We supply motors to a maker of small six-axis robot arms, which reopens our price every year.
For the arm's base axis we need an AC servo motor with holding brake and position feedback, packed with its fitting kit. The reduction gear stays in the arm.

1. Output: 1 kW. 3.18 N m at 3,000 rpm, 9.55 N m for seconds, 6,000 rpm at most, from a 200 V three-phase drive.
2. With no current it holds the rated torque. It releases on 24 V DC, also at 10% less.
3. The controller reads a two-pole resolver (7 V, 10 kHz) and a Pt1000 for winding temperature.
4. Arm face: 80 mm square; pilot 72 h7, 5 mm high; four M5 on a 95 mm circle at 45 degrees, heads on the motor's side.
5. Shaft: 19 h6, 21 mm beyond the face, four M4 on a 12.5 mm circle. Its end takes 335 N across and 167 N along for 20,000 hours at rated speed. Gear grease stands against it.
6. Room behind the face: 175 mm long, 80 wide, 100 high, leads apart. Motor mass: 4.5 kg at most.
7. Leads leave rearward and reach 250 mm with their plugs: power six ways and brake two ways, 4.2 mm pitch; feedback eight ways, 3.0 mm pitch.
8. The arm is hosed down: body to IP65. Temperature -20 to 100 °C, vibration 0.04 g²/Hz.
9. Kit, to the arm's drawings: ring 73 x 82 x 3 mm; two 2 mm plates, 110 degree arcs of 47 to 64 mm radius with a 7 mm hole; 23 screws, thread lock, two cable ties.
10. 8,000 a year, at a works cost of 200 euros with kit. Tools must pay back within two years.
11. We are a motor maker. Our punching normally holds diameters within a band of 0.09 mm, and we have four assemblers on one shift.

**Design reasoning**

## What the arm asks of the motor

The 80 mm square and the M5 screws set the cross-section. The heads sit behind the flange, so the body needs a recess at each corner.

The worst shaft load is 335 N at the tip. The bearing centres are 116.5 mm apart and the tip is 33.5 mm ahead of the front one. The front bearing sees 335 × 150 / 116.5 = 431 N, the rear one 96 N.

Four assemblers and 36 motors a day leave about 50 minutes of hand work each.

## Layout

From the front: seal, fixed bearing, rotor in its stator, brake, floating bearing, resolver under a cap.

| Choice | Taken | Alternative | Why it loses |
|---|---|---|---|
| Body | One casting with flange | One-section barrel with a front plate | The corner recesses stop at the flange, so the plate is a second piece with its own joint and seal |
| | | Milled from solid | An 80 × 80 × 107 mm block is 1.85 kg of aluminium, mostly chips; the price rules it out |
| Stator | Whole rings, wound in place | Twelve wound segments | About 430 segments a day to handle and join |
| Stack | 60 mm | 40 mm | Air-gap shear rises from 20 to 30 kPa, with more heat, to save length that we have |
| Brake | Before the rear bearing | Behind it | The 15 mm bearing would have to pass over its hub's seat, so that seat would be under 15 mm; here it is 18 mm |

## Torque from an 80 mm square

The stator is 74 mm across with a 41 mm bore. Rated shear is 3.18 / (2π × 0.0205² × 0.06) = 20 kPa. Twelve teeth face ten poles, with one coil of 28 turns on each tooth. The slot mouth is 2.8 mm: two 0.25 mm papers and a 2.3 mm lane for a 1.9 mm winding needle.

I estimate 0.54 N m per ampere, so 5.9 A at rated torque. With 0.7 ohm a phase, the copper loses 3 × 5.9² × 0.7 = 73 W.

Ten magnets, 3 mm thick, are glued to the core and bound with 0.2 mm glass tape. That leaves a running gap of 0.4 mm. At 6,000 rpm each 11.7 g magnet pulls outward with 0.0117 × 628² × 0.0184 = 85 N. The tape then carries 10 × 85 / 2π = 135 N over 11.9 mm², or 11 MPa.

## Holding the stator from -20 to 100 °C

The 74.085 mm stack is shrunk into a 74 mm seat, with no key or screw. Aluminium outgrows iron by 0.06 mm on the way to 100 °C. Our usual punching spread could leave only 0.025 mm of interference at the start, so the smallest sheets would come loose. A carbide die that holds 0.03 mm is therefore part of the design. With stacks and housings paired by size, the loosest fit then keeps 0.01 mm, which still holds an estimated 25 N m against the 9.55 N m peak. At about 113 °C that grip is gone. The buyer has yet to say whether 100 °C is the air's or the housing's; if the air's, the stack needs a pin against turning.

The cold end is the price. Stacks of 74.1 mm, paired at random, would reach a fit of 0.16 mm at -20 °C, and 0.16 / 74 × 71,000 = 154 MPa in the 2.7 mm barrel wall. A380 yields at about 160 MPa, and the R3 blends at the ribs see more. So the stacks are punched 0.015 mm smaller, and stacks and housings are each sorted into two sizes and paired, large with large. That still keeps 0.01 mm when hot, and gives 0.13 / 74 × 71,000 = 125 MPa when cold, at the price of measuring every stack and bore. The blends may still yield there, as a stress rise of 1.3 is enough. Their stress has to be worked out, and their radius enlarged if need be; then this needs a cold test.

## Shaft and bearings

A 6004 in front is held both ways by shoulders and circlips. Forward thrust adds to a 50 N preload, so the bearing's equivalent load is 0.56 × 431 + 1.8 × 217 = 632 N. That gives (9,950 / 632)³ = 3,900 million turns, or 21,700 hours. A slim 61804 with the same bore would last about 2,000. The 6002 behind slides in its seat against a 50 N wave washer. A rearward thrust above 50 N takes up the front bearing's play.

The front bearing enters through the 45 mm seal bore, so seal, bearing and pilot seats are turned in one chucking. The seal is fluororubber, with its spring side toward the grease.

## Brake

Six springs of 7.6 N/mm, shortened by 5.05 mm, press with 230 N. On two faces at a mean radius of 24.5 mm, with friction of 0.4, that holds 2 × 230 × 0.0245 × 0.4 = 4.5 N m. Rated torque holds down to a friction of 0.28.

The air gap is 0.15 mm. Three ground spacers of 6.45 mm set it, less the 3.3 mm armature and the 3 mm disc. Their tolerances add up to 0.04 mm. I estimate a pull of 410 N at 21.6 V with a hot coil.

## Pieces

| Piece | Material | Process |
|---|---|---|
| Housing, rear bracket, rear cap | Aluminium A380 | Die cast, seats turned, painted |
| Cable cover | PBT-GF30 V0 | Injection moulded |
| Grommet | NBR | Rubber moulded |
| Stator sheets, 120 | M400-50A, 0.5 mm | Stamped, carbide die |
| Rotor sheets, 60 | DC01, 1 mm | Stamped |
| End insulators | PPS-GF40 | Injection moulded |
| Connection board | FR4 | Etched |
| Shaft | C45 | Turned, hardened at the seal, ground |
| Balance rings | Brass C360 | Turned |
| Brake body, spacers | 11SMnPb30 | Turned |
| Armature; brake plate | S235; DC01 | Stamped, ground |
| Friction disc | Bakelite | Pressed, faced |
| Brake hub | Sintered steel | Sintered, bore ground |
| Brake springs | Spring steel | Coiled |
| Insulating ring | Card (aramid board) | Die cut |
| Kit plates | Stainless steel 304 | Stamped |
| Kit ring | Aluminium 6061-T6 | Turned from tube |

At this volume we chose dies and moulds; their payback is still to be costed. They ask for draft: 0.75 degrees outside the bracket, 1 outside the cap and 1.5 inside it. Bearings, seal, O-rings, circlips, resolver, magnets, slot papers, plugs and screws are bought.

## Getting the wires out dry

The board behind the coils joins them into a star and takes the three phase wires. The wires climb through the bracket's top block and leave in two 5.2 mm leads. The grommet's holes are 4.6 mm, so they grip. Outside it, the cover clamps each lead to a height of 4.4 mm. There is no inner socket, which saves a connector; crimped pins pass the grommet one at a time and click into their plugs last. An O-ring seals each bracket joint, squeezed by a sixth.

## Assembly and service

1. Bond the stator stack, wind it, solder the board on and impregnate.
2. Screw the brake shut round its own hub.
3. Build and balance the rotor, slide the brake on and press on the rear bearing.
4. Screw the brake into the bracket.
5. Shrink the stator into a housing of its own size group at 180 °C, guide the rotor through it and screw the bracket on.
6. Fit the front bearing and circlips.
7. Set the resolver to zero and clamp it.
8. Fit grommet, cap, cover, seal and plugs.

The resolver is reached by taking off the cap, which two notches help to lever loose. The brake isn't: a worn disc means opening the motor.

## Check against the brief

1. Output: to be tested. Back EMF at 6,000 rpm is an estimated 215 V cold, so on 200 V the drive must weaken the field. We must ask the buyer whether it can; if not, the coils need fewer turns, and so more current. The 20 A power pins leave little over an estimated 19 A peak.
2. Holding: met, 4.5 N m at a friction of 0.4; grease or dust on the lining would lower it. Release at 21.6 V: to be tested.
3. Feedback: met, with a size 15 resolver and a Pt1000 between two coils.
4. Arm face: met, 80 mm square, pilot 72 h7 and 5 mm high, four M5 holes on 95 mm at 45 degrees, heads behind the flange.
5. Shaft: sizes met, 19 h6, 21 mm out, four M4 on 12.5 mm. Bearing fatigue life isn't shown: 21,700 hours against 20,000, but 19,900 if the preload is 60 N, so the washer must be weaker or its force held closer. Bearing grease at 100 °C, its grade still to be chosen, and the seal against the gear's grease: to be tested.
6. Room: met, 156 × 80 × 87 mm. Mass: 4.0 kg budgeted, to be weighed.
7. Leads: met; the shortest reaches about 275 mm.
8. IP65: to be tested, for the body only; the plugs are open. The power plug carries 200 V in an arm that is hosed down, so the mated plugs need a watertight boot, unless the buyer confirms a dry compartment for them. Dry plugs: missed; the boot's shape, and its seal round the arm's own leads, have to be worked out from the arm's half of the plugs. Temperature: to be tested, above all the shrink fit. Vibration: to be tested; screws have thread lock, the earth screw a lock washer, and the coils are set in resin.
9. Kit: met, ring 73 x 82 x 3 mm, two 2 mm plates (110 degrees, 47 to 64 mm radius, 7 mm hole), 8 + 2 + 5 + 4 + 4 = 23 screws, thread lock, two ties.
10. Cost and payback: not costed; pieces, labour and tools must be priced against 200 euros and two years before release. The cast body, whole-ring stator and socketless leads serve them.
11. Punching: our usual spread isn't good enough; the carbide die must prove itself on the first stacks. Labour: to be tested on a first batch.

The model that follows shows bare plugs, with no boot. It can't be released before the plugs are sure to stay dry and the paired stacks have passed the cold test.

design.py (build123d, millimetres) builds the pieces and their assembly, and ends with product, the parts list, where each made piece names the folder of its shop programs. Its other words: bodies: what moves as one, the first standing still; joins: how the copies of a body hold; joints: a tree, each at 0 in the pose drawn; after: joints that move first; stops: copies that meet at the end of a range; springs: their two ends; cables: drawn only; order: each copy with the way it comes from, and how far; show: about six seconds of the product at work; beside: lies by the product; part_of: the larger machine; in_place: wound, tied or threaded where it sits; carries: the load of its use; yearly: how many are made in a year; spec: the ratings, loads, sizes and flows of such a product; drives: what moves each axis; tolerances: datums, sizes and fits that matter, by piece. Part 1 of 2:

FILE: design.py
"""AC servo motor, 1 kW, with holding brake and resolver, and its mounting kit: the spare for axis 1 of a small robot arm."""

import math

from build123d import *


# The motor's pieces are built along their own z, which points to the shaft's end; y is up.
# Stations (..._Z) count from the flange face. Turned profiles are lists of (diameter, z).

# Housing
FRAME = 80
FLANGE_T = 5.5
FLANGE_R = 5
FLANGE_DRAFT = 1  # of its back, for the slides
FLANGE_BLEND = 0.8  # round its back
BOLT_CIRCLE = 95
BOLT_HOLE = 6  # for M5
BOLT_SINK = 6.6
PILOT_D = 72  # h7
PILOT_H = 5
PILOT_RELIEF = (71, 1)  # at its root: diameter, width
PILOT_CHAMFER = 0.8
HOUSING_L = 102
RIB_W = 47
RIB_R = 1.5
RECESS_R = 9
RECESS_SPLAY = 0.5  # draft of the recess walls
BARREL_D = 79.4
BARREL_Z = -27
BARREL_CONE = 4
BARREL_NOSE = 73.6
BARREL_BLEND = 3  # into the ribs, where the shrunk-in stator stretches the wall most
LEAD_IN = 0.5
EDGE = 0.3  # broken edges of turned rings
SEAL_D = 45  # H8
SEAL_W = 7
SEAL_Z = PILOT_H - LEAD_IN - SEAL_W
SHOULDER_BORE = 37
FRONT_BEARING = (20, 42, 12, 6.35)  # 6004: bore, outside, width, ball; it goes in through the seal's bore
FRONT_BEARING_Z = -18.5
BORE_CLIP = (44.5, 1.85, 1.75)  # DIN 472 42: groove, its width, ring
FRONT_BOSS_D = 53
FRONT_BOSS_Z = -20.5
WELL_D = 71.8  # cored room round the bearing boss
WELL_FLATS = 69.4  # across its four lands, which keep a wall of 2.6 under the recesses
WELL_RIB = (3.5, -19)  # four tie the boss to the flange's corners: width, end
WELL_DRAFT = 0.75
WELL_Z = -2.5
CORE_DRAFT = 1.5

# Stator: 12 teeth, one coil on each
STATOR_D = 74  # seat JS7
SHRINK = 0.085  # mean interference of the stack; stacks and housings are paired by size, which keeps it within 0.07 to 0.1, and at 100 C 0.06 less
STATOR_BORE = 41
STACK = 60  # pressed and measured: a sheet more or less holds it within 0.25
STACK_Z = -28
STACK_END = STACK_Z - STACK
STATOR_SHEET = 0.5
RIM_NOTCH = (2, 60)  # width and angle; the shrinking fixture clocks the stack by it
TEETH = 12
TOOTH_W = 6
TIP_AT = 22  # back of a tooth's tip, from the axis
YOKE_BORE = 66
SLOT_R = 0.6
PAPER = 0.25
NEEDLE_LANE = 2.3  # stays free through each slot's mouth and between its two coils, for a winding needle of 1.9
SLOT_MOUTH = NEEDLE_LANE + 2 * PAPER
PAPER_BORE = 41.6  # liners and separators end here, in the slot's mouth
CUFF = 2  # the liners stand out of the stack, and lap the end insulators
INSULATOR_D = 68.6
INSULATOR_T = 2.5
INSULATOR_H = 6.5
CROWN_R = 1.2  # the wire bends round these edges at each end of a tooth
CHEEK = (1.2, 8)  # thickness, width
LEDGE = 0.1  # cheeks and fence stand back from the slots
PEG = (1.5, 2, 1.8)  # diameter, length, its hole in the stack
PEG_CIRCLE = 66.4
COIL_WIRE = 0.85  # 28 turns in four layers: 0.54 N m/A warm, and 215 V of back EMF at 6,000 rpm cold
HEAD_BUILD = 0.85  # height of a coil's head, as a share of its width in the slot
SEPARATOR_L = STACK + 2 * INSULATOR_H - 1
TAIL_AT = (23.8, 3.1)  # a coil's two ends, along and across its tooth
TAIL_OUT = 0.6  # behind the board
BOARD_D = 68
BOARD_BORE = 43
BOARD_T = 1.6
BOARD_Z = STACK_END - INSULATOR_H - BOARD_T
TAIL_HOLE = 1.2
PHASE_HOLE = 1.6
PHASE_R = 30.3
PHASE_ANGLES = (66, 79, 92)  # U, V, W
SENSOR = (3.4, 30)  # width and length over its sleeves, which reach through the board
SENSOR_R = 30.4
SENSOR_ANGLE = 105
SENSOR_HOLE = 3.6

# Rotor: 10 poles
POLES = 10
ROTOR_SHEET = 1  # a sheet more or less holds this stack within 0.5
MAGNET_D = 39.8
MAGNET_T = 3
MAGNET_W = 9.3
MAGNET_L = 59.3  # they lie against the front balance ring, and clear the rear one on the shortest stack
MAGNET_SEAT = MAGNET_D / 2 - MAGNET_T
MAGNET_RIB = 0.8
BAND_T = 0.2
BALANCE_D = 39
BALANCE_T = 4
BOND = 0.04  # play of a bonded seat
BEARING_FIT = 0.011  # mean interference of the inner rings on their k5 seats; drawn in their bores
PRESS = 0.05  # interference of the balance rings, which go on warm
KEY = (4, 10, 2.5, 1.8)  # DIN 6885 A: width and height, length, depth in the shaft, in the hub
TAB_WAY = 1.6  # depth of the keyway for the laminations' tab

# Shaft
SHAFT_D = 19  # h6
SHAFT_OUT = 21
END_CIRCLE = 12.5  # four M4 for the gear's wave generator
END_SCREW = 4
END_SINK = 4.4
END_THREAD = 8
END_ANGLE = 41
CENTRE_HOLE = 2.4
CENTRE_DEPTH = 2.1  # a cone of 60 degrees
STEP_Z = -3.7  # the bearing's seat begins here, behind the seal, so that its ring clears the lips' track
SHAFT_CLIP = (19, 1.3, 1.2)  # DIN 471 20: groove, its width, ring
CLIP_ROOM = 0.05  # before that ring, so that it still seats beside the widest bearing
COLLAR_D = 26
CORE_SEAT = 22
HUB_SEAT = 18
HUB_Z = -92.5
RESOLVER_SEAT = 9.5
RESOLVER_KEY = (2, 1)  # width and depth of the keyway for the tab in the resolver's rotor
RELIEF = (0.5, 1.3)  # under the seat's diameter, width

# Rear bracket
BRACKET_L = 21
BRACKET_D = 79.2
BRACKET_DRAFT = 0.75
PAD_W = 32
BLOCK_W = 55
EAR_T = 3
EAR_SCREW = (36.5, 20.3)
POCKET_R = 3.8
POCKET_L = 13.5
CAP_SCREWS = [(side * x, y) for x, y in ((24.3, 33.5), (20.3, -36.3)) for side in (-1, 1)]
SPIGOT_L = 5
SPIGOT_PLAY = 0.04
CORD = 1.5  # O-rings, greased and squeezed a sixth
GLAND = (1.25, 2.1)  # depth under the bore, width
BRACKET_BORE = 68
BRAKE_PILOT = 5
FLOOR = 22  # from the joint face
REAR_BEARING = (15, 32, 9, 4.76)  # 6002
REAR_BEARING_Z = -133.5
WAVE = (31.6, 26.4, 0.4, 1.6)  # outside, bore, sheet, working height
REAR_BOSS_D = 43
REAR_BOSS_END = 41
WEB_BORE = 26
WINDOW = (16, 4.4, 29.4)  # way for the wires: length, width, height above the axis
PRY_NOTCH = (6, 2.4, 1.5, 10)  # two under the foot, to lever the cap off: width, height, depth, to each side
CORNER_CORES = [(side * x, y, d) for x, y, d in ((19.2, 35.6, 5.2), (16.2, -36.5, 4.2)) for side in (-1, 1)]  # in block and foot
CORNER_DEPTH = 17
EARTH_AT = (28, 45)  # radius, angle
EARTH_BOSS = (7, 4)

# Brake: shut by springs, lifted by 24 V
BRAKE_D = 66
BRAKE_BORE = 20
BRAKE_L = 16
BRAKE_Z = -HOUSING_L - FLOOR
BRAKE_CHAMFER = 2  # at its back: leaves the bracket a wall under the O-ring
BRAKE_RECESS = (33, 1)  # clears the rear bearing
BRAKE_FLAT = 28  # lets the wires pass
COIL_GROOVE = (36, 52, 12.5)  # inside, outside, depth
COIL_PLAY = 0.1  # round the taped coil, for the potting resin
COIL_L = 12.2
LEAD_SLOT = 6
BRAKE_CIRCLE = 58
BRAKE_SCREWS = (28, 152, 270)  # uneven, so that all flats lie at the top
SPRING_CIRCLE = 59
SPRING_ANGLES = [a + side * 20 for a in (30, 150, 270) for side in (-1, 1)]
SPRING_POCKET = (5, 13)
SPRING_D = 4.6
SPRING_WIRE = 0.8
SPRING_COILS = 10
SPRING_FREE = 18.2  # 230 N in all: 4.5 N m on two faces at the lining's friction of 0.4, and the rated torque down to 0.28
AIR_GAP = 0.15  # within 0.04; at 120 C and 21.6 V the coil pulls 410 N across it, and lifts the armature until wear has doubled it
ARMATURE_T = 3.3  # ground from 4
ARMATURE_BORE = 20
DISC_D = 52
DISC_T = 3  # over its two friction bands
DISC_BAND = (46, 0.4)  # their bore, and their height over the web
DISC_COLLAR = (35, 2.5)  # lengthens the spline: diameter, length
PLATE_T = 2.8  # ground from 3
PLATE_D = 67
PLATE_BORE = 37
PLATE_FLAT = 26.3
BARRIER_T = 0.5  # between the plate and the board's solder joints
SPACER_D = 5
SPACER_BORE = 3.2
SPACER_L = AIR_GAP + ARMATURE_T + DISC_T
SPRING_L = SPRING_POCKET[1] + AIR_GAP
HUB_L = 11
HUB_BORE = HUB_SEAT + BOND
HUB_LEAD_IN = 0.8
SPLINE = (12, 26, 30, 3.6)  # teeth, root, tip, tooth width
SPLINE_PLAY = 0.1
POLE_Z = BRAKE_Z + BRAKE_L
ARMATURE_Z = POLE_Z + AIR_GAP
PLATE_Z = POLE_Z + SPACER_L

# Resolver, size 15
RESOLVER_D = 37
RESOLVER_L = 16
RESOLVER_RIM = 7
RESOLVER_NECK = 34
RESOLVER_ROTOR = 20
RESOLVER_Z = -136.5
CLEAT_CIRCLE = 43.6
CLEAT = (8, 6, 2.5, 0.5)  # length, width, thickness, heel
CLEAT_ANGLES = (0, 120, 240)
LOBE_W = 8.6

# Rear cap
CAP_Z = -HOUSING_L - BRACKET_L
CAP_L = 33
CAP_D = 75
CAP_R = 2.2
CAP_DRAFT = 1
CAP_PADS = (26, 25)  # width of the flats at the sides, and of those at the top and bottom
CAP_PAD_AT = 37.9
CAP_PAD_FLANK = 55  # degrees
CAP_PAD_R = 3
CAP_BLEND = 0.8  # at its flange
CAP_FLANGE_T = 2.2
CAP_INSET = 0.6  # of its flange, from the bracket's outline
CAP_BORE = 70
CAP_WALL = 2.4

# Cable cover and grommet: x along the motor, from the two screws
COVER_Z = -115
COVER_W = 25.5  # at its base
COVER_H = 7
COVER_FRONT = 10
COVER_BACK = CAP_Z - CAP_FLANGE_T - COVER_Z
COVER_R = 4
COVER_DRAFT = 3  # the core shuts off on its rear face
COVER_ROOF = 1.5
COVER_SCREW = 10.2
COVER_SINK = (6.8, 3.4)  # across, floor above the base
COVER_CORES = [(x, side * 9.9, 3) for x in (-7.3, 6.3) for side in (-1, 1)]  # in its four corners, from below
CHAMBER = (-2.5, 7, 11.2)  # from, to, width
CHAMBER_DEPTH = 8
GROMMET = (-5.5, 9.5, 16)  # from, to, width
GROMMET_COLLAR = (1, 6.8)  # lines the chamber, and keeps the wires off its edge: wall, depth
GROMMET_WALL = 14  # width of the wall round the leads, which stands between the wells of the cover's screws
GROMMET_SEAT = 1.5
GROMMET_SQUEEZE = 0.45  # in height, and across its wall
CUTTER_R = 2.2
LEAD_D = 5.2
LEAD_HOLE = 4.6  # in the grommet
LEAD_AT = (3.3, 2.3)  # to each side, above the block
SADDLE_H = 4.4  # the cover clamps each lead to this height on the block, outside the grommet
LABEL = (18, 2.5, 0.15, -14.5)  # corner radius from its middle, rounding, film, station

# Screws: thread, length, head, head height, clearance hole
M3 = (3, 8, 5.6, 2.4, 3.4)  # ISO 7045
M25 = (2.5, 8, 5, 2.1, 2.9)  # ISO 7045
SUNK = (3, 16, 6.72, 1.86, 3.4)  # ISO 10642
THREAD_DEPTH = 6.8
COVER_THREAD = 5.4

KIT_PLATE = (64, 47, 2, 110)  # outer and inner radius, sheet, angle
KIT_PLATE_HOLE = 7
KIT_RING = (82, 73, 3)
KIT_SCREWS = {8: (13, 6), 6: (10, 5), 5: (8.5, 4), 4: (7, 3)}  # ISO 4762: head, key


def tan(angle):
    return math.tan(math.radians(angle))


def polar(radius, angle):
    return radius * math.cos(math.radians(angle)), radius * math.sin(math.radians(angle))


def corners(x, y):
    return [(i * x, j * y) for i in (-1, 1) for j in (-1, 1)]


def profile(points, radius=0, rounded=()):
    """Half the section of a turned shape; the corners whose numbers are listed are rounded."""
    with BuildSketch(Plane.XZ) as half:
        with BuildLine():
            Polyline(*[(d / 2, z) for d, z in points], close=True)
        make_face()
        if rounded:
            fillet([half.vertices().sort_by_distance((points[k][0] / 2, points[k][1], 0))[0] for k in rounded], radius)
    return half.sketch


def ring(bore, outside, length, edge=0):
    """The section of a plain ring that stands on z = 0, with broken edges."""
    with BuildSketch(Plane.XZ) as half:
        with Locations((bore / 2, 0)):
            Rectangle((outside - bore) / 2, length, align=Align.MIN)
        if edge:
            chamfer(half.vertices(), edge)
    return half.sketch


# ---------------------------------------------------------------- housing

BEARING_FACE_Z = FRONT_BEARING_Z + FRONT_BEARING[2]
CLIP_FLANK_Z = BEARING_FACE_Z + BORE_CLIP[2]
PILOT = [(PILOT_RELIEF[0], 0), PILOT_RELIEF, (PILOT_D, 2 * PILOT_RELIEF[1]), (PILOT_D, PILOT_H - PILOT_CHAMFER), (PILOT_D - 2 * PILOT_CHAMFER, PILOT_H)]
SEAL_BORE = [(SEAL_D + 2 * LEAD_IN, PILOT_H), (SEAL_D, PILOT_H - LEAD_IN), (SEAL_D, SEAL_Z)]
BEARING_BORE = [(FRONT_BEARING[1] + 2 * LEAD_IN, SEAL_Z), (FRONT_BEARING[1], SEAL_Z - LEAD_IN), (FRONT_BEARING[1], FRONT_BEARING_Z), (SHOULDER_BORE, FRONT_BEARING_Z), (SHOULDER_BORE, FRONT_BOSS_Z)]
STATOR_SEAT = [(STATOR_D + 2 * LEAD_IN, -HOUSING_L), (STATOR_D, -HOUSING_L + 1), (STATOR_D, STACK_Z)]
WELL = [(WELL_D - 2 * tan(WELL_DRAFT) * (WELL_Z - STACK_Z), WELL_Z), (FRONT_BOSS_D + 2 * tan(CORE_DRAFT) * (WELL_Z - FRONT_BOSS_Z), WELL_Z), (FRONT_BOSS_D, FRONT_BOSS_Z)]


def housing_section(root_radius, barrel=0):
    """Four ribs, on a barrel of that diameter or alone, with rounded tips and roots."""
    rib, side, root = RIB_W / 2, FRAME / 2, RIB_W / 2 + RECESS_SPLAY
    with BuildSketch() as ribs:
        Rectangle(FRAME, FRAME)
        with PolarLocations(0, 4):
            Polygon((root, root), (side, rib), (side, side), (rib, side), align=None, mode=Mode.SUBTRACT)
        fillet(ribs.vertices().filter_by(lambda v: max(abs(v.X), abs(v.Y)) > root + 1), RIB_R)
        if barrel:
            Circle(barrel / 2)
        fillet(ribs.vertices().group_by(SortBy.DISTANCE)[0], root_radius)
    return ribs.sketch


def housing_body():
    """Flange, four ribs and the stator's barrel, still solid."""
    with BuildPart() as body:
        extrude(housing_section(RECESS_R), amount=-HOUSING_L)
        with BuildPart() as flange:
            with BuildSketch():
                RectangleRounded(FRAME, FRAME, FLANGE_R)
            extrude(amount=-2 * FLANGE_T)
            rim = FRAME * math.sqrt(2)
            revolve(profile([(0, 0), (rim, 0), (rim, -FLANGE_T), (0, -FLANGE_T - rim / 2 * tan(FLANGE_DRAFT))]), mode=Mode.INTERSECT)
            fillet(flange.faces().filter_by(GeomType.CONE)[0].edges().filter_by(lambda edge: (edge @ 0.5).length > FRAME / 2), FLANGE_BLEND)
        nose, wide = BARREL_Z + BARREL_CONE, 2 * BARREL_D - BARREL_NOSE
        with BuildPart():  # the barrel and its blends run out on one cone
            extrude(housing_section(BARREL_BLEND, BARREL_D), amount=-HOUSING_L)
            revolve(profile([(0, nose), (BARREL_NOSE, nose), (wide, BARREL_Z - BARREL_CONE), (wide, -HOUSING_L), (0, -HOUSING_L)]), mode=Mode.INTERSECT)
    return body.part


def well(stock=0):
    """The room round the bearing's boss, with a land and a rib under each recess; stock stands on the stator's shoulder."""
    with BuildPart() as room:
        revolve(profile([(WELL_D, STACK_Z - stock), *WELL, (0, FRONT_BOSS_Z), (0, STACK_Z - stock)], 1.5, (1, 2)))
        with BuildSketch(Plane.XY.offset(STACK_Z - stock)):
            Rectangle(WELL_FLATS, WELL_FLATS, rotation=45)
        extrude(amount=-STACK_Z, taper=WELL_DRAFT, mode=Mode.INTERSECT)
        with BuildSketch(Plane.XY.offset(WELL_RIB[1])):
            with PolarLocations(FRONT_BOSS_D / 2 - 1, 4, 45):
                Rectangle(FRAME / 4, WELL_RIB[0], align=(Align.MIN, Align.CENTER))
        extrude(amount=-WELL_RIB[1], taper=-CORE_DRAFT, mode=Mode.SUBTRACT)
    return room.part


def make_housing():
    with BuildPart() as housing:
        add(housing_body())
        revolve(profile([(0, 0), *PILOT, (0, PILOT_H)]))
        revolve(profile([(0, -HOUSING_L), *STATOR_SEAT, (0, STACK_Z)]), mode=Mode.SUBTRACT)
        add(well(), mode=Mode.SUBTRACT)
        revolve(profile([(0, PILOT_H), *SEAL_BORE, *BEARING_BORE, (0, FRONT_BOSS_Z)]), mode=Mode.SUBTRACT)
        with Locations((0, 0, CLIP_FLANK_Z - BORE_CLIP[1] / 2)):
            Cylinder(BORE_CLIP[0] / 2, BORE_CLIP[1], mode=Mode.SUBTRACT)
        with PolarLocations(BOLT_CIRCLE / 2, 4, 45):
            Hole(BOLT_HOLE / 2, FLANGE_T + 1)
            Cone(BOLT_HOLE / 2, BOLT_SINK / 2, (BOLT_SINK - BOLT_HOLE) / 2, align=(Align.CENTER, Align.CENTER, Align.MAX), mode=Mode.SUBTRACT)
        with Locations(*[Location((x, y, -HOUSING_L), (180, 0, 0)) for x, y in corners(*EAR_SCREW)]):
            Hole(M3[0] / 2, THREAD_DEPTH)
    return housing.part


# ---------------------------------------------------------------- rear bracket, from its joint face


def spigot(bore, root, way):
    """A spigot from its root to its tip, and the middle of its O-ring's groove."""
    d = bore - SPIGOT_PLAY
    return [(d, root), (d, root + way * (SPIGOT_L - LEAD_IN)), (d - 2 * LEAD_IN, root + way * SPIGOT_L)], root + way * SPIGOT_L / 2


FRONT_SPIGOT, FRONT_GLAND = spigot(STATOR_D, 0, 1)
REAR_SPIGOT, REAR_GLAND = spigot(CAP_BORE, -BRACKET_L, -1)
WAVE_SEAT = REAR_BEARING_Z - WAVE[3] + HOUSING_L
BRAKE_ROOM = [(BRACKET_BORE + LEAD_IN, SPIGOT_L), (BRACKET_BORE, SPIGOT_L - LEAD_IN), (BRACKET_BORE, BRAKE_PILOT + 1 - FLOOR), (BRAKE_D + 0.1, BRAKE_PILOT - FLOOR),
              (BRAKE_D + 0.1, BRAKE_CHAMFER - EDGE - FLOOR), (BRAKE_D + 0.1 - 2 * (BRAKE_CHAMFER - EDGE), -FLOOR),
              (REAR_BEARING[1] + 2 * LEAD_IN, -FLOOR), (REAR_BEARING[1], -FLOOR - LEAD_IN), (REAR_BEARING[1], WAVE_SEAT), (WEB_BORE, WAVE_SEAT)]
RESOLVER_BORE = [(RESOLVER_D + 0.04 + 2 * LEAD_IN, -REAR_BOSS_END), (RESOLVER_D + 0.04, LEAD_IN - REAR_BOSS_END), (RESOLVER_D + 0.04, RESOLVER_Z + HOUSING_L), (WEB_BORE, RESOLVER_Z + HOUSING_L)]
BACK = -BRACKET_L - SPIGOT_L
FLOOR_T = -BACK - FLOOR
EARTH_Z = BACK - EARTH_BOSS[1]
COVER_AT = COVER_Z + HOUSING_L
TOP = Plane((0, FRAME / 2, COVER_AT), x_dir=(0, 0, 1), z_dir=(0, 1, 0))  # the cover's seat


def screw_pockets(reach):
    """Room for the heads of the four ear screws, out to reach."""
    x, y = EAR_SCREW[0] - POCKET_R, EAR_SCREW[1] - POCKET_R
    with BuildSketch(Plane.XY.offset(-EAR_T)) as pockets:
        with Locations(*corners((x + reach) / 2, y + 2 * POCKET_R)):
            RectangleRounded(reach - x, 4 * POCKET_R, POCKET_R)
    return pockets.sketch


def bracket_body(stock=0):
    """The outside of the bracket, still solid; stock stands on both joint faces, the cable block and the boss."""
    joint = Plane.XY.offset(stock)
    with BuildPart() as body:
        with BuildSketch(joint):
            Circle(BRACKET_D / 2)
        extrude(amount=-BRACKET_L - 2 * stock, taper=BRACKET_DRAFT)
        for width, height, middle, radius in ((FRAME, PAD_W, 0, 1), (RIB_W, FRAME / 2, -FRAME / 4, RIB_R), (BLOCK_W, FRAME / 2 + 1.4, FRAME / 4, 0.3)):
            with BuildSketch(joint):
                with Locations((0, middle)):
                    RectangleRounded(width, height, radius)
            extrude(amount=-BRACKET_L - 2 * stock, taper=BRACKET_DRAFT)
        if not stock:
            split(bisect_by=TOP, keep=Keep.BOTTOM)
        with BuildSketch(joint):
            RectangleRounded(FRAME, RIB_W, RIB_R)
        extrude(amount=-EAR_T - stock, taper=BRACKET_DRAFT)
        extrude(screw_pockets(FRAME), amount=-POCKET_L, mode=Mode.SUBTRACT)
        with BuildSketch(joint):
            for x, y, d in CORNER_CORES:
                with Locations((x, y)):
                    Circle(d / 2)
        extrude(amount=-CORNER_DEPTH - stock, taper=2.5, mode=Mode.SUBTRACT)
        width, height, depth, side = PRY_NOTCH
        with BuildSketch(Plane.XY.offset(-BRACKET_L - stock)):
            with Locations((-side, -FRAME / 2), (side, -FRAME / 2)):
                RectangleRounded(width + 2 * stock * tan(5), 2 * height + 2 * stock * tan(5), 1)
        extrude(amount=depth + stock, taper=5, mode=Mode.SUBTRACT)
        revolve(profile([(0, -BRACKET_L), *REAR_SPIGOT, (0, BACK)]))
        with BuildSketch(Plane.XY.offset(BACK)):  # bearing and resolver boss
            Circle(REAR_BOSS_D / 2)
        extrude(amount=-REAR_BOSS_END - BACK - stock, taper=CORE_DRAFT)
        with BuildSketch(Plane.XY.offset(BACK)):  # a lobe for each cleat
            with PolarLocations(CLEAT_CIRCLE / 2, len(CLEAT_ANGLES)):
                Circle(LOBE_W / 2)
        extrude(amount=-REAR_BOSS_END - BACK - stock, taper=CORE_DRAFT)
        with BuildSketch(Plane.XY.offset(BACK)):
            with PolarLocations(EARTH_AT[0] - 4, 1, EARTH_AT[1]):
                SlotCenterToCenter(8, EARTH_BOSS[0])
        extrude(amount=-EARTH_BOSS[1], taper=3)
    return body.part


def wire_window():
    with BuildSketch(Plane.XY.offset(BACK)) as window:
        with Locations((0, WINDOW[2])):
            SlotOverall(*WINDOW[:2])
    return window.sketch


def opening(plane, rear, front, width, wall=0):
    """A rounded rectangle along the motor, for the chamber or the grommet, grown by wall."""
    with BuildSketch(plane) as way:
        with Locations(((rear + front) / 2, 0)):
            RectangleRounded(front - rear + 2 * wall, width + 2 * wall, CUTTER_R + wall)
    return way.sketch


def make_rear_bracket():
    with BuildPart() as bracket:
        add(bracket_body())
        revolve(profile([(0, 0), *FRONT_SPIGOT, (0, SPIGOT_L)]))
        revolve(profile([(0, SPIGOT_L), *BRAKE_ROOM, *RESOLVER_BORE[::-1], (0, -REAR_BOSS_END)]), mode=Mode.SUBTRACT)
        for bore, z in ((STATOR_D, FRONT_GLAND), (CAP_BORE, REAR_GLAND)):
            revolve(Pos(Z=z - GLAND[1] / 2) * ring(bore - 2 * GLAND[0], bore + 1, GLAND[1]), mode=Mode.SUBTRACT)
        extrude(wire_window(), amount=FLOOR_T + BRAKE_CHAMFER, taper=3, mode=Mode.SUBTRACT)
        extrude(opening(TOP, *GROMMET), amount=-GROMMET_SEAT, mode=Mode.SUBTRACT)
        extrude(opening(TOP, *CHAMBER, GROMMET_COLLAR[0]), amount=-CHAMBER_DEPTH, mode=Mode.SUBTRACT)
        with Locations(TOP):
            with Locations((0, -COVER_SCREW), (0, COVER_SCREW)):
                Hole(M25[0] / 2, COVER_THREAD)
        with Locations(*corners(*EAR_SCREW)):
            Hole(M3[4] / 2, EAR_T)
        with Locations(*[(*polar(BRAKE_CIRCLE / 2, a), -FLOOR) for a in BRAKE_SCREWS]):
            Hole(M3[4] / 2, FLOOR_T)
        with Locations((*polar(*EARTH_AT), -FLOOR)):
            Hole(M3[0] / 2, FLOOR_T + EARTH_BOSS[1])
        with Locations(*[Location((x, y, -BRACKET_L), (180, 0, 0)) for x, y in CAP_SCREWS]):
            Hole(M25[0] / 2, THREAD_DEPTH)
        with Locations(Location((0, 0, -REAR_BOSS_END), (180, 0, 0))):
            with PolarLocations(CLEAT_CIRCLE / 2, 3):
                Hole(M25[0] / 2, THREAD_DEPTH)
    return bracket.part


# ---------------------------------------------------------------- rear cap, from its joint face

CAP_SEAT = [(CAP_BORE + 2 * LEAD_IN, 0), (CAP_BORE, -1), (CAP_BORE, -SPIGOT_L - 0.5), (CAP_BORE - 1, -SPIGOT_L - 1)]
CAP_ROOM = [CAP_SEAT[-1], (CAP_BORE - 1 - 2 * tan(CORE_DRAFT) * (CAP_L - CAP_WALL - SPIGOT_L - 1), CAP_WALL - CAP_L), (0, CAP_WALL - CAP_L)]


def cap_flange():
    side = FRAME - 2 * CAP_INSET
    with BuildSketch() as flange:
        Circle(BRACKET_D / 2 - CAP_INSET)
        RectangleRounded(side, PAD_W - CAP_INSET, 1)
        RectangleRounded(BLOCK_W - CAP_INSET, (FRAME - CAP_INSET) / 2, 1, align=(Align.CENTER, Align.MIN))
        RectangleRounded(RIB_W - CAP_INSET, (FRAME - CAP_INSET) / 2, RIB_R, align=(Align.CENTER, Align.MAX))
    return flange.sketch


def cap_body():
    """A round cup with four blended pads on a thin flange, still solid."""
    with BuildPart() as body:
        with BuildSketch(Plane.XY.offset(-1)) as cup:
            Circle(CAP_D / 2)
            for angle, width in zip((90, 0), CAP_PADS):
                with PolarLocations(0, 2, angle):
                    with Locations((0, CAP_PAD_AT)):
                        Trapezoid(width + 2 * 8 / tan(CAP_PAD_FLANK), 8, CAP_PAD_FLANK, align=(Align.CENTER, Align.MAX))
            fillet(cup.vertices().filter_by(lambda v: min(abs(v.X), abs(v.Y)) > 1), CAP_PAD_R)
        extrude(amount=1 - CAP_L, taper=CAP_DRAFT)
        fillet(body.faces().sort_by(Axis.Z)[0].edges(), CAP_R)
        extrude(cap_flange(), amount=-CAP_FLANGE_T)
        fillet(body.faces().filter_by(Plane.XY).sort_by(Axis.Z)[1].inner_wires()[0].edges(), CAP_BLEND)
    return body.part


def make_rear_cap():
    with BuildPart() as cap:
        add(cap_body())
        revolve(profile([*CAP_ROOM, (0, 0), *CAP_SEAT[:-1]], 2, (1,)), mode=Mode.SUBTRACT)
        with Locations(*CAP_SCREWS):
            Hole(M25[4] / 2, CAP_FLANGE_T)
    return cap.part


# ---------------------------------------------------------------- cable cover and grommet

ROOF = COVER_H - COVER_ROOF
COVER_SEATS = [(0, side * COVER_SCREW, COVER_SINK[1]) for side in (-1, 1)]


def cover_body():
    """The outside of the cover, with the wells for its screw heads."""
    with BuildPart() as body:
        with BuildSketch() as plan:
            with Locations((COVER_BACK, 0)):
                Rectangle(COVER_FRONT - COVER_BACK, COVER_W, align=(Align.MIN, Align.CENTER))
            fillet(plan.vertices().group_by(Axis.X)[-1], COVER_R)
            fillet(plan.vertices().group_by(Axis.X)[0], 1)
        extrude(amount=COVER_H, taper=COVER_DRAFT)
        fillet(body.faces().sort_by(Axis.Z)[-1].edges(), 0.4)
        with Locations(*COVER_SEATS):
            Cone(COVER_SINK[0] / 2 - 0.1, COVER_SINK[0] / 2, COVER_H - COVER_SINK[1], align=(Align.CENTER, Align.CENTER, Align.MIN), mode=Mode.SUBTRACT)
    return body.part


def make_cable_cover():
    with BuildPart() as cover:
        add(cover_body())
        extrude(opening(Plane.XY, GROMMET[0] + 0.5, *CHAMBER[1:]), amount=ROOF, taper=1, mode=Mode.SUBTRACT)
        with BuildSketch():  # squeezes the grommet's wall
            with Locations((CHAMBER[0], 0)):
                Rectangle(CHAMBER[0] - GROMMET[0], GROMMET_WALL - GROMMET_SQUEEZE, align=(Align.MAX, Align.CENTER))
        extrude(amount=ROOF, taper=1, mode=Mode.SUBTRACT)
        with BuildSketch(Plane.YZ.offset(COVER_BACK)) as arch:  # the two leads leave here
            Trapezoid(2 * LEAD_AT[0] + LEAD_D + 0.8, ROOF - 0.3, 87, align=(Align.CENTER, Align.MIN))
            fillet(arch.vertices().group_by(Axis.Y)[-1], LEAD_D / 2)
        extrude(amount=CAP_FLANGE_T, mode=Mode.SUBTRACT)
        with BuildSketch(Plane.YZ.offset(COVER_BACK)) as saddles:  # strain relief: 100 N on each lead
            with Locations((-LEAD_AT[0], 0), (LEAD_AT[0], 0)):
                Trapezoid(LEAD_D + 0.2, SADDLE_H, 88, align=(Align.CENTER, Align.MIN))
            fillet(saddles.vertices().group_by(Axis.Y)[-1], 2)
        extrude(amount=CHAMBER[0] - COVER_BACK, mode=Mode.SUBTRACT)
        with BuildSketch():
            for x, y, d in COVER_CORES:
                with Locations((x, y)):
                    Circle(d / 2)
        extrude(amount=ROOF, taper=COVER_DRAFT, mode=Mode.SUBTRACT)
        with Locations(*COVER_SEATS):
            Cone(M25[4] / 2 + 0.05, M25[4] / 2, COVER_SINK[1], align=(Align.CENTER, Align.CENTER, Align.MAX), mode=Mode.SUBTRACT)
    return cover.part


def make_grommet():
    """A frame that seals the cover to the block, a wall that seals the two leads, and a collar; drawn before it is squeezed."""
    wall, depth = GROMMET_COLLAR
    with BuildPart() as grommet:
        extrude(opening(Plane.XY.offset(-GROMMET_SEAT), *GROMMET), amount=GROMMET_SEAT + ROOF + GROMMET_SQUEEZE)
        with BuildSketch(Plane.XY.offset(GROMMET_SQUEEZE)):  # only the wall stands above the frame
            Rectangle(COVER_W, COVER_W)
            with Locations((CHAMBER[0], 0)):
                Rectangle(COVER_W, GROMMET_WALL, align=(Align.MAX, Align.CENTER), mode=Mode.SUBTRACT)
        extrude(amount=COVER_H, mode=Mode.SUBTRACT)
        extrude(opening(Plane.XY, *CHAMBER, wall), amount=-depth)
        extrude(opening(Plane.XY.offset(GROMMET_SQUEEZE), *CHAMBER), amount=-depth - GROMMET_SQUEEZE, mode=Mode.SUBTRACT)
        with BuildSketch(Plane.YZ.offset(GROMMET[0])):
            with Locations((-LEAD_AT[0], LEAD_AT[1]), LEAD_AT):
                Circle(LEAD_HOLE / 2)
        extrude(amount=CHAMBER[0] + CUTTER_R - GROMMET[0], mode=Mode.SUBTRACT)
    return grommet.part


def make_warning_label():
    with BuildPart() as label:
        with BuildSketch() as film:
            RegularPolygon(LABEL[0], 3, rotation=180)
            fillet(film.vertices(), LABEL[1])
        extrude(amount=LABEL[2])
    return label.part


# ---------------------------------------------------------------- stator

HALF_PITCH = 180 / TEETH
PEGS = [polar(PEG_CIRCLE / 2, a) for a in (0, 120, 240)]
NOTCH_AT = polar(STATOR_D / 2 + EDGE, RIM_NOTCH[1])


def slot(inset=0):
    """The slot beside the tooth that lies along x, drawn in by inset; its mouth runs on into the bore."""
    tip, yoke, flank, inside = TIP_AT + inset, YOKE_BORE / 2 - inset, TOOTH_W / 2 + inset, STATOR_BORE / 2 - 2 - inset
    lip = (SLOT_MOUTH / 2 - inset) / math.cos(math.radians(HALF_PITCH))
    half = [(inside, inside * tan(HALF_PITCH) - lip), (tip, tip * tan(HALF_PITCH) - lip), (tip, flank), (math.sqrt(yoke**2 - flank**2), flank)]
    c, s = polar(1, 2 * HALF_PITCH)
    other = [(c * u + s * v, s * u - c * v) for u, v in half]
    with BuildSketch() as room:
        with BuildLine():
            Polyline(*other[::-1], *half)
            ThreePointArc(half[-1], polar(yoke, HALF_PITCH), other[-1])
        make_face()
        fillet([room.vertices().sort_by_distance((*corner, 0))[0] for corner in (*half[2:], *other[2:])], SLOT_R - inset)
    return room.sketch


def make_stator_lamination():
    with BuildPart() as lamination:
        with BuildSketch():
            Circle((STATOR_D + SHRINK) / 2)
            with Locations(NOTCH_AT):
                Circle(RIM_NOTCH[0] / 2, mode=Mode.SUBTRACT)
            Circle(STATOR_BORE / 2, mode=Mode.SUBTRACT)
            with PolarLocations(0, TEETH):
                add(slot(), mode=Mode.SUBTRACT)
            with Locations(*PEGS):
                Circle(PEG[2] / 2, mode=Mode.SUBTRACT)
        extrude(amount=STATOR_SHEET)
    return lamination.part


def make_slot_liner():
    """Lines the slot and both lips of its mouth in one piece, from cuff to cuff."""
    with BuildPart() as liner:
        with BuildSketch():
            add(slot())
            add(slot(PAPER), mode=Mode.SUBTRACT)
            Circle(PAPER_BORE / 2, mode=Mode.SUBTRACT)
        extrude(amount=STACK + 2 * CUFF)
    return liner.part


def make_phase_separator():
    """A folded strip in the needle's lane, along x: a leg lies on each coil, and the fold shuts the slot's mouth."""
    length = (YOKE_BORE - PAPER_BORE) / 2 - PAPER - 0.1
    with BuildPart() as separator:
        with BuildSketch() as fold:
            with Locations((PAPER_BORE / 2, 0)):
                Rectangle(length, NEEDLE_LANE, align=(Align.MIN, Align.CENTER))
            fillet(fold.vertices().group_by(Axis.X)[0], 2 * PAPER)
            with Locations((PAPER_BORE / 2 + PAPER, 0)):
                RectangleRounded(length + 1, NEEDLE_LANE - 2 * PAPER, PAPER, align=(Align.MIN, Align.CENTER), mode=Mode.SUBTRACT)
        extrude(amount=SEPARATOR_L)
    return separator.part


def crown_cut():
    """What rounds the two winding edges of the tooth that lies along x, from its cheek to the fence."""
    cheek, fence = TIP_AT - LEDGE, YOKE_BORE / 2 + LEDGE
    with BuildPart() as cut:
        with BuildSketch(Plane.YZ.offset(cheek)):
            with Locations((0, INSULATOR_T)):
                Rectangle(CHEEK[1], CROWN_R, align=(Align.CENTER, Align.MAX))
                RectangleRounded(TOOTH_W, 2 * INSULATOR_T, CROWN_R, align=(Align.CENTER, Align.MAX), mode=Mode.SUBTRACT)
        extrude(amount=fence - cheek)
        Cylinder(fence, 2 * INSULATOR_H, mode=Mode.INTERSECT)
    return cut.part


def make_end_insulator():
    """Covers an end of the stack flush with its slots, and backs the liners' cuffs; each coil lies between a cheek and the fence."""
    rise, fence = INSULATOR_H - INSULATOR_T, YOKE_BORE + 2 * LEDGE
    draft = 2 * tan(1) * rise
    with BuildPart() as insulator:
        with BuildSketch():
            Circle(INSULATOR_D / 2)
            Circle(STATOR_BORE / 2 + 0.1, mode=Mode.SUBTRACT)
            with PolarLocations(0, TEETH):
                add(slot(), mode=Mode.SUBTRACT)
        extrude(amount=INSULATOR_T)
        with PolarLocations(0, TEETH):
            add(crown_cut(), mode=Mode.SUBTRACT)
        revolve(profile([(fence, INSULATOR_T), (INSULATOR_D, INSULATOR_T), (INSULATOR_D - draft, INSULATOR_H), (fence + draft, INSULATOR_H)]))
        with BuildSketch(Plane.XY.offset(INSULATOR_T)):
            with PolarLocations(TIP_AT - LEDGE, TEETH):
                Rectangle(*CHEEK, align=(Align.MAX, Align.CENTER))
        extrude(amount=rise, taper=1)
        with Locations(*PEGS):
            Cone(PEG[0] / 2 - 0.1, PEG[0] / 2, PEG[1], align=(Align.CENTER, Align.CENTER, Align.MAX))
    return insulator.part


def make_coil():
    """About the middle of the tooth that lies along x; it lies on the liners, and its two ends reach back through the board."""
    # The turns are one solid
    width, length, yoke = TOOTH_W + 2 * PAPER, STACK + 2 * INSULATOR_T, YOKE_BORE / 2 - PAPER
    with BuildPart() as coil:
        for u in (TIP_AT + PAPER, yoke):
            build = u * tan(HALF_PITCH) - NEEDLE_LANE / 2 / math.cos(math.radians(HALF_PITCH)) - width / 2
            with BuildSketch(Plane.YZ.offset(u)):
                RectangleRounded(width + 2 * build, length + 2 * HEAD_BUILD * build, HEAD_BUILD * build)
        loft()
        with BuildSketch():  # the room inside the two liners, and over the tooth between them
            with Locations(Rot(Z=0), Rot(Z=-2 * HALF_PITCH)):
                add(slot(PAPER))
            with Locations((TIP_AT + PAPER, 0)):
                Rectangle(yoke - TIP_AT - PAPER, width, align=(Align.MIN, Align.CENTER))
            Circle(yoke, mode=Mode.INTERSECT)
        extrude(amount=length, both=True, mode=Mode.INTERSECT)
        Box(STATOR_D, width, length, mode=Mode.SUBTRACT)
        with BuildSketch(Plane.XY.offset(-length / 2 - 1)):
            with Locations(TAIL_AT, (TAIL_AT[0], -TAIL_AT[1])):
                Circle(COIL_WIRE / 2)
        extrude(amount=INSULATOR_T + 1 - INSULATOR_H - BOARD_T - TAIL_OUT)
    return coil.part


def make_connection_board():
    with BuildPart() as board:
        with BuildSketch():
            Circle(BOARD_D / 2)
            Circle(BOARD_BORE / 2, mode=Mode.SUBTRACT)
            with PolarLocations(TAIL_AT[0], TEETH):
                with Locations((0, -TAIL_AT[1]), (0, TAIL_AT[1])):
                    Circle(TAIL_HOLE / 2, mode=Mode.SUBTRACT)
            with Locations(*[polar(PHASE_R, a) for a in PHASE_ANGLES]):
                Circle(PHASE_HOLE / 2, mode=Mode.SUBTRACT)
            with Locations(polar(SENSOR_R, SENSOR_ANGLE)):
                Circle(SENSOR_HOLE / 2, mode=Mode.SUBTRACT)
        extrude(amount=BOARD_T)
    return board.part


def make_temperature_sensor():
    with BuildPart() as sensor:
        with BuildSketch():
            SlotOverall(SENSOR[0], NEEDLE_LANE - 2 * PAPER)
        extrude(amount=SENSOR[1])
    return sensor.part


# ---------------------------------------------------------------- rotor

COLLAR_Z = STACK_Z + BALANCE_T
REAR_STOP_Z = REAR_BEARING_Z + REAR_BEARING[2]
SHAFT_END = RESOLVER_Z - RESOLVER_L
KEY_Z = HUB_Z - HUB_L / 2
TAB_END = STACK_Z + 3


def step(d, start, end, lead=LEAD_IN):
    """A seat from its chamfered start to the shoulder at end."""
    return [(d - 2 * lead, start), (d, start + math.copysign(lead, end - start)), (d, end)]


SHAFT_FRONT = [*step(SHAFT_D, SHAFT_OUT, STEP_Z + 1), (FRONT_BEARING[0], STEP_Z), (FRONT_BEARING[0], FRONT_BEARING_Z), *step(COLLAR_D, FRONT_BEARING_Z, COLLAR_Z)]
# The hub's seat is the rear bearing's shoulder: its flat face is 17.4 across, where a 6002 asks for 17
SHAFT_REAR = [*step(RESOLVER_SEAT, SHAFT_END, RESOLVER_Z), *step(REAR_BEARING[0], RESOLVER_Z, REAR_STOP_Z), *step(HUB_SEAT, REAR_STOP_Z, HUB_Z, EDGE), *step(CORE_SEAT, HUB_Z, COLLAR_Z)]
SHAFT_FLANK_Z = BEARING_FACE_Z + SHAFT_CLIP[2] + CLIP_ROOM
# Grooves as (seat, bottom, rear edge): the circlip's, and a relief for the wheel at each ground shoulder
CLIP_GROOVE = (FRONT_BEARING[0], SHAFT_CLIP[0], SHAFT_FLANK_Z - SHAFT_CLIP[1])
FRONT_RELIEF = (FRONT_BEARING[0], FRONT_BEARING[0] - RELIEF[0], FRONT_BEARING_Z)
REAR_RELIEFS = [(d, d - RELIEF[0], z - RELIEF[1]) for d, z in ((RESOLVER_SEAT, RESOLVER_Z), (REAR_BEARING[0], REAR_STOP_Z), (HUB_SEAT, HUB_Z), (CORE_SEAT, COLLAR_Z))]

# Keyways as (seat, width, depth, rear end, front end): for the laminations' tabs, the hub's key and the resolver's tab
KEYWAYS = [(CORE_SEAT, KEY[0], TAB_WAY, HUB_Z - KEY[0], TAB_END), (HUB_SEAT, KEY[0], KEY[2], KEY_Z - KEY[1] / 2, KEY_Z + KEY[1] / 2),
           (RESOLVER_SEAT, *RESOLVER_KEY, SHAFT_END - RESOLVER_KEY[0], SHAFT_END + RESOLVER_L / 2)]


def make_shaft():
    with BuildPart() as shaft:
        revolve(profile([(CENTRE_HOLE, SHAFT_OUT), *SHAFT_FRONT, *SHAFT_REAR[::-1], (CENTRE_HOLE, SHAFT_END), (0, SHAFT_END + CENTRE_DEPTH), (0, SHAFT_OUT - CENTRE_DEPTH)]))
        for seat, bottom, z in (CLIP_GROOVE, FRONT_RELIEF, *REAR_RELIEFS):
            revolve(Pos(Z=z) * ring(bottom, seat + 1, RELIEF[1]), mode=Mode.SUBTRACT)
        for seat, width, depth, rear, front in KEYWAYS:
            with BuildSketch(Plane((0, seat / 2 - depth, (rear + front) / 2), x_dir=(0, 0, 1), z_dir=(0, 1, 0))):
                SlotOverall(front - rear, width)
            extrude(amount=depth + 1, mode=Mode.SUBTRACT)
        with Locations((0, 0, SHAFT_OUT)):
            with PolarLocations(END_CIRCLE / 2, 4, 45):
                CounterSinkHole(END_SCREW / 2, END_SINK / 2, END_THREAD, 90)
    return shaft.part


def make_rotor_lamination():
    with BuildPart() as lamination:
        with BuildSketch():
            Circle(MAGNET_SEAT + MAGNET_RIB + 0.7)
            with PolarLocations(MAGNET_SEAT, POLES, 90):
                Rectangle(2 * MAGNET_T, MAGNET_W + 0.1, align=(Align.MIN, Align.CENTER), mode=Mode.SUBTRACT)
            Circle((CORE_SEAT + 0.06) / 2, mode=Mode.SUBTRACT)
            with Locations((0, CORE_SEAT / 2 - TAB_WAY + 0.3)):  # drives in the shaft's keyway
                Rectangle(KEY[0] - 0.1, 3, align=(Align.CENTER, Align.MIN))
        extrude(amount=ROTOR_SHEET)
    return lamination.part


def make_magnet():
    with BuildPart() as magnet:
        with BuildSketch():
            Circle(MAGNET_D / 2)
            with Locations((0, MAGNET_SEAT)):
                Rectangle(MAGNET_W, 2 * MAGNET_T, align=(Align.CENTER, Align.MIN), mode=Mode.INTERSECT)
        extrude(amount=MAGNET_L)
    return magnet.part


def make_retaining_band():
    with BuildPart() as band:
        revolve(ring(MAGNET_D, MAGNET_D + 2 * BAND_T, MAGNET_L))
    return band.part


def make_balance_ring():
    with BuildPart() as balance:
        revolve(ring(CORE_SEAT - PRESS, BALANCE_D, BALANCE_T, EDGE))
    return balance.part


def make_key():
    with BuildPart() as key:
        with BuildSketch():
            SlotOverall(KEY[1], KEY[0])
        extrude(amount=KEY[0])
        chamfer(key.edges().filter_by(Plane.XY), 0.2)
    return key.part


# ---------------------------------------------------------------- brake


def spline(play=0):
    teeth, root, tip, width = SPLINE
    with BuildSketch() as outline:
        Circle(root / 2 + play)
        with PolarLocations(tip / 2 + play, teeth):
            RectangleRounded(tip - root, width + 2 * play, 0.6, align=(Align.MAX, Align.CENTER))
    return outline.sketch


def hub_bore(d):
    with BuildSketch() as bore:
        Circle(d / 2)
        Rectangle(KEY[0], HUB_SEAT / 2 + KEY[3], align=(Align.CENTER, Align.MIN))
    return bore.sketch


def hub_ends():
    """The hub's length, with a lead-in on the teeth at each end that runs out in a small flat."""
    tip, lead = SPLINE[2], HUB_LEAD_IN
    end = [(0, 0), (tip - 0.4 - 3 * lead, 0), (tip - 0.4, lead), (tip + 2, lead)]
    return profile([*end, *[(d, HUB_L - z) for d, z in end[::-1]]])


def make_brake_hub():
    with BuildPart() as hub:
        extrude(spline(), amount=HUB_L)
        revolve(hub_ends(), mode=Mode.INTERSECT)
        extrude(hub_bore(HUB_BORE), amount=HUB_L, mode=Mode.SUBTRACT)
    return hub.part


def make_friction_disc(stock=0):
    """It rubs on two raised bands at its rim; stock stands on both."""
    (band, rise), (collar, length) = DISC_BAND, DISC_COLLAR
    rear = [(0, rise), (band - 2 * rise, rise), (band + 2 * stock, -stock), (DISC_D, -stock)]
    front = [(DISC_D - 0.1, DISC_T + stock), (band + 2 * stock, DISC_T + stock), (band - 2 * rise, DISC_T - rise)]
    with BuildPart() as disc:
        revolve(profile([*rear, *front, (collar + 0.2, DISC_T - rise), (collar, DISC_T + length), (0, DISC_T + length)]))
        extrude(spline(SPLINE_PLAY), amount=DISC_T + length, taper=-0.6, mode=Mode.SUBTRACT)
        with Locations((0, 0, DISC_T + length)):  # lead-in for the hub
            Cone(SPLINE[1] / 2, SPLINE[1] / 2 + HUB_LEAD_IN, HUB_LEAD_IN, align=(Align.CENTER, Align.CENTER, Align.MAX), mode=Mode.SUBTRACT)
    return disc.part


BRAKE_BACK = [(BRAKE_BORE, BRAKE_RECESS[1]), BRAKE_RECESS, (BRAKE_RECESS[0], 0), (BRAKE_D - 2 * BRAKE_CHAMFER, 0), (BRAKE_D, BRAKE_CHAMFER)]


def make_brake_body():
    inside, outside, depth = COIL_GROOVE
    with BuildPart() as body:
        revolve(profile([*BRAKE_BACK, (BRAKE_D, BRAKE_L - EDGE), (BRAKE_D - 2 * EDGE, BRAKE_L), (BRAKE_BORE + 2 * EDGE, BRAKE_L), (BRAKE_BORE, BRAKE_L - EDGE)]))
        revolve(Pos(Z=BRAKE_L - depth) * ring(inside, outside, depth), mode=Mode.SUBTRACT)
        split(bisect_by=Plane.XZ.offset(-BRAKE_FLAT))
        with Locations((0, 0, BRAKE_L)):
            with Locations((0, BRAKE_FLAT)):
                Box(LEAD_SLOT, 2 * LEAD_SLOT, 2 * depth, mode=Mode.SUBTRACT)
            with Locations(*[polar(SPRING_CIRCLE / 2, a) for a in SPRING_ANGLES]):
                Hole(SPRING_POCKET[0] / 2, SPRING_POCKET[1])
            with Locations(*[polar(BRAKE_CIRCLE / 2, a) for a in BRAKE_SCREWS]):
                Hole(M3[0] / 2)
    return body.part

def brake_plate_outline(bore, flat):
    """Round, with a flat at the top; the wires bridge the disc on the flats of plate and armature."""
    with BuildSketch() as outline:
        Circle(PLATE_D / 2)
        with Locations((0, flat)):
            Rectangle(PLATE_D, PLATE_D, align=(Align.CENTER, Align.MIN), mode=Mode.SUBTRACT)
        Circle(bore / 2, mode=Mode.SUBTRACT)
    return outline.sketch


def make_brake_armature():
    with BuildPart() as armature:
        with BuildSketch():
            add(brake_plate_outline(ARMATURE_BORE, BRAKE_FLAT))
            with Locations(*[Location(polar(BRAKE_CIRCLE / 2 + SPACER_D, a), a) for a in BRAKE_SCREWS]):  # the spacers take its torque
                SlotCenterToCenter(2 * SPACER_D, SPACER_D + 0.4, mode=Mode.SUBTRACT)
        extrude(amount=ARMATURE_T)
    return armature.part


def make_brake_plate():
    with BuildPart() as plate:
        extrude(brake_plate_outline(PLATE_BORE, PLATE_FLAT), amount=PLATE_T)
        with Locations(*[(*polar(BRAKE_CIRCLE / 2, a), PLATE_T) for a in BRAKE_SCREWS]):
            CounterSinkHole(SUNK[4] / 2, SUNK[2] / 2, counter_sink_angle=90)
    return plate.part


def make_insulating_ring():
    with BuildPart() as barrier:
        extrude(brake_plate_outline(PLATE_BORE, PLATE_FLAT), amount=BARRIER_T)
    return barrier.part


def make_brake_spacer():
    with BuildPart() as spacer:
        revolve(ring(SPACER_BORE, SPACER_D, SPACER_L))
    return spacer.part


def make_brake_spring():
    with BuildPart() as spring:
        revolve(ring(SPRING_D - 2 * SPRING_WIRE, SPRING_D, SPRING_L))
    return spring.part


def make_brake_coil():
    """Self-bonding wire, wound on a mandrel and taped: with no bobbin, copper fills the groove."""
    # The turns and their tape are one solid
    with BuildPart() as coil:
        revolve(ring(COIL_GROOVE[0] + 2 * COIL_PLAY, COIL_GROOVE[1] - 2 * COIL_PLAY, COIL_L, LEAD_IN))
    return coil.part


# ---------------------------------------------------------------- bought parts


def make_bearing_inner(bore, outside, width, ball):
    """The inner ring with its eight balls."""
    pitch = (bore + outside) / 2
    with BuildPart() as inner:
        revolve(ring(bore - BEARING_FIT, pitch - 0.6 * ball, width))
        with Locations((0, 0, width / 2)):
            with PolarLocations(pitch / 2, 8):
                Sphere(ball / 2)
    return inner.part


def make_bearing_outer(bore, outside, width, ball):
    """The outer ring with its two shields."""
    pitch = (bore + outside) / 2
    with BuildPart() as outer:
        revolve(ring(pitch + 0.6 * ball, outside, width, 0.3))
        with Locations((0, 0, width / 2)):
            Torus(pitch / 2, ball / 2 + 0.04, mode=Mode.SUBTRACT)
        for z in (0.5, width - 0.9):
            revolve(Pos(Z=z) * ring(pitch - 0.6 * ball + 0.6, pitch + ball, 0.4))
    return outer.part


def make_shaft_seal():
    """Its open side, with the garter spring, faces the gear's grease."""
    d, w = SHAFT_D, SEAL_W
    case = [(SEAL_D - 0.8, 0), (SEAL_D, 0.7), (SEAL_D, w - 0.5), (SEAL_D - 1, w), (SEAL_D - 3.5, w), (SEAL_D - 4.5, 2)]
    lips = [(d + 6, 2), (d + 4.5, 3), (d + 4.5, 4.4), (d + 6.5, 4.5), (d + 6.5, 5), (d + 6, 5.3), (d + 2.6, 5.3), (d, 4.2), (d + 2.6, 2), (d, 0.7), (d, 0.3), (d + 3, 0)]
    with BuildPart() as seal:
        revolve(profile([*case, *lips]))
        with Locations((0, 0, 3.7)):
            Torus(d / 2 + 2.6, 0.6)
    return seal.part


def make_bore_circlip():
    outer, lug, back, hole, gap = BORE_CLIP[0] / 2, 5.9, 4.1, 2.5, 7.1
    with BuildPart() as clip:
        with BuildSketch():
            Circle(outer)
            with Locations((0, -0.2 * back)):
                Circle(outer - 0.8 * back, mode=Mode.SUBTRACT)
            with Locations((0, lug - outer - 1)):
                RectangleRounded(gap + 4 * hole, lug, 1, align=(Align.CENTER, Align.MAX))
            Circle(outer, mode=Mode.INTERSECT)
            Rectangle(gap, 2 * outer, align=(Align.CENTER, Align.MAX), mode=Mode.SUBTRACT)
            with Locations(*[(side * (gap / 2 + hole), lug / 2 + 0.2 - outer) for side in (-1, 1)]):
                Circle(hole / 2, mode=Mode.SUBTRACT)
        extrude(amount=BORE_CLIP[2])
    return clip.part


def make_shaft_circlip():
    inner, lug, back, hole, gap = SHAFT_CLIP[0] / 2, 4, 2.6, 2, 3.6
    with BuildPart() as clip:
        with BuildSketch():
            with Locations((0, 0.2 * back)):
                Circle(inner + 0.8 * back)
            with Locations((0, -inner - lug + 0.3)):
                RectangleRounded(gap + 2 * lug, inner, 1.5, align=(Align.CENTER, Align.MIN))
            Circle(inner, mode=Mode.SUBTRACT)
            Rectangle(gap, 2 * inner, align=(Align.CENTER, Align.MAX), mode=Mode.SUBTRACT)
            with Locations(*[(side * (gap + lug) / 2, 0.6 - inner - hole) for side in (-1, 1)]):
                Circle(hole / 2, mode=Mode.SUBTRACT)
        extrude(amount=SHAFT_CLIP[2])
    return clip.part


def make_wave_washer():
    outside, bore, sheet, height = WAVE
    wave = (height - sheet) / 2
    rims = [Edge.make_spline([(*polar(d / 2, a), wave + polar(wave, 3 * a)[0]) for a in range(0, 360, 10)], periodic=True) for d in (bore, outside)]
    with BuildPart() as washer:
        extrude(Face.make_surface_from_curves(*rims), amount=sheet, dir=(0, 0, 1))
    return washer.part


def make_o_ring(bore):
    with BuildPart() as o_ring:
        Torus((bore + CORD) / 2, CORD / 2)
    return o_ring.part


def make_resolver_stator():
    bore = RESOLVER_ROTOR + 0.6
    with BuildPart() as stator:
        revolve(profile([(bore, 0), (RESOLVER_D, 0), (RESOLVER_D, -RESOLVER_RIM), (RESOLVER_NECK, -RESOLVER_RIM), (RESOLVER_NECK, -RESOLVER_L), (bore, -RESOLVER_L)]))
    return stator.part


def make_resolver_rotor():
    with BuildPart() as rotor:
        revolve(Pos(Z=-RESOLVER_L) * ring(RESOLVER_SEAT + 0.025, RESOLVER_ROTOR, RESOLVER_L))  # bore 3/8 inch
        with Locations((0, RESOLVER_SEAT / 2 - RESOLVER_KEY[1] + 0.2, -RESOLVER_L)):  # its tab
            Box(RESOLVER_KEY[0] - 0.04, 2, RESOLVER_L / 2 - RESOLVER_KEY[0], align=(Align.CENTER, Align.MIN, Align.MIN))
    return rotor.part


def make_resolver_cleat():
    """Its heel stands on the boss, and its nose presses the resolver's rim into the seat."""
    length, width, thickness, heel = CLEAT
    with BuildPart() as cleat:
        with BuildSketch():
            with Locations((-0.5, 0)):
                RectangleRounded(length, width, 1)
            Circle(M25[4] / 2, mode=Mode.SUBTRACT)
        extrude(amount=thickness)
        with Locations((length / 2 - 1.3, 0)):
            Box(1.6, width - 2, heel, align=(Align.CENTER, Align.CENTER, Align.MAX))
    return cleat.part


LUG = (5.6, 0.8, 11, 3.2, 5)  # palm, its thickness, hole to mouth, barrel, its length


def make_earth_terminal():
    palm, thickness, reach, barrel, length = LUG
    with BuildPart() as lug:
        with BuildSketch():
            Circle(palm / 2)
            Rectangle(reach - length + 1, barrel - 0.6, align=(Align.MIN, Align.CENTER))
            Circle(1.6, mode=Mode.SUBTRACT)
        extrude(amount=thickness)
        with BuildSketch(Plane.YZ.offset(reach)):
            with Locations((0, barrel / 2 + 0.1)):
                Circle(barrel / 2)
                Circle(barrel / 2 - thickness + 0.1, mode=Mode.SUBTRACT)
        extrude(amount=-length)
    return lug.part


LOCK_WASHER = (5.6, 1)  # DIN 7980 M3, pressed flat: outside, square section


def make_lock_washer():
    outside, section = LOCK_WASHER
    with BuildPart() as washer:
        revolve(ring(outside - 2 * section, outside, section))
        with Locations(Location((outside / 2, 0, section / 2), (30, 0, 0))):
            Box(outside / 2, 0.2, 4 * section, mode=Mode.SUBTRACT)
    return washer.part


def shank(d, length):
    return [(d, -length + 0.12 * d), (0.76 * d, -length), (0, -length)]


def make_pan_screw(d, length, head, height, hole):
    with BuildPart() as screw:
        revolve(profile([(0, height), (0.57 * head, height), (0.86 * head, 0.78 * height), (head, 0.45 * height), (head, 0), (d, 0), *shank(d, length)]))
        with BuildSketch(Plane.XY.offset(height)):  # cross recess
            Rectangle(0.54 * head, 0.14 * head)
            Rectangle(0.14 * head, 0.54 * head)
        extrude(amount=-0.6 * height, mode=Mode.SUBTRACT)
    return screw.part


def make_countersunk_screw(d, length, head, height, hole):
    with BuildPart() as screw:
        revolve(profile([(0, 0), (head, 0), (d, -height), *shank(d, length)]))
        with BuildSketch():
            RegularPolygon(1, 6, major_radius=False)
        extrude(amount=-1.3, mode=Mode.SUBTRACT)
    return screw.part


def make_cap_screw(d, length):
    head, key = KIT_SCREWS[d]
    with BuildPart() as screw:
        revolve(profile([(0, d), (head - 0.18 * d, d), (head, 0.9 * d), (head, 0), (d, 0), *shank(d, length)]))
        with BuildSketch(Plane.XY.offset(d)):
            RegularPolygon(key / 2, 6, major_radius=False)
        extrude(amount=-0.55 * d, mode=Mode.SUBTRACT)
    return screw.part


# Plugs in two rows: columns, pitch, length
POWER_PLUG = (3, 4.2, 24)
BRAKE_PLUG = (1, 4.2, 24)
SIGNAL_PLUG = (4, 3, 17)
PHASE_PINS, EARTH_PIN, SCREEN_PIN = [(2, 1), (0, 1), (0, 0)], (1, 1), (2, 0)  # column, row
SIGNAL_PINS = [(2, 0), (1, 0), (0, 0), (0, 1), (1, 1), (2, 1), (3, 1), (3, 0)]
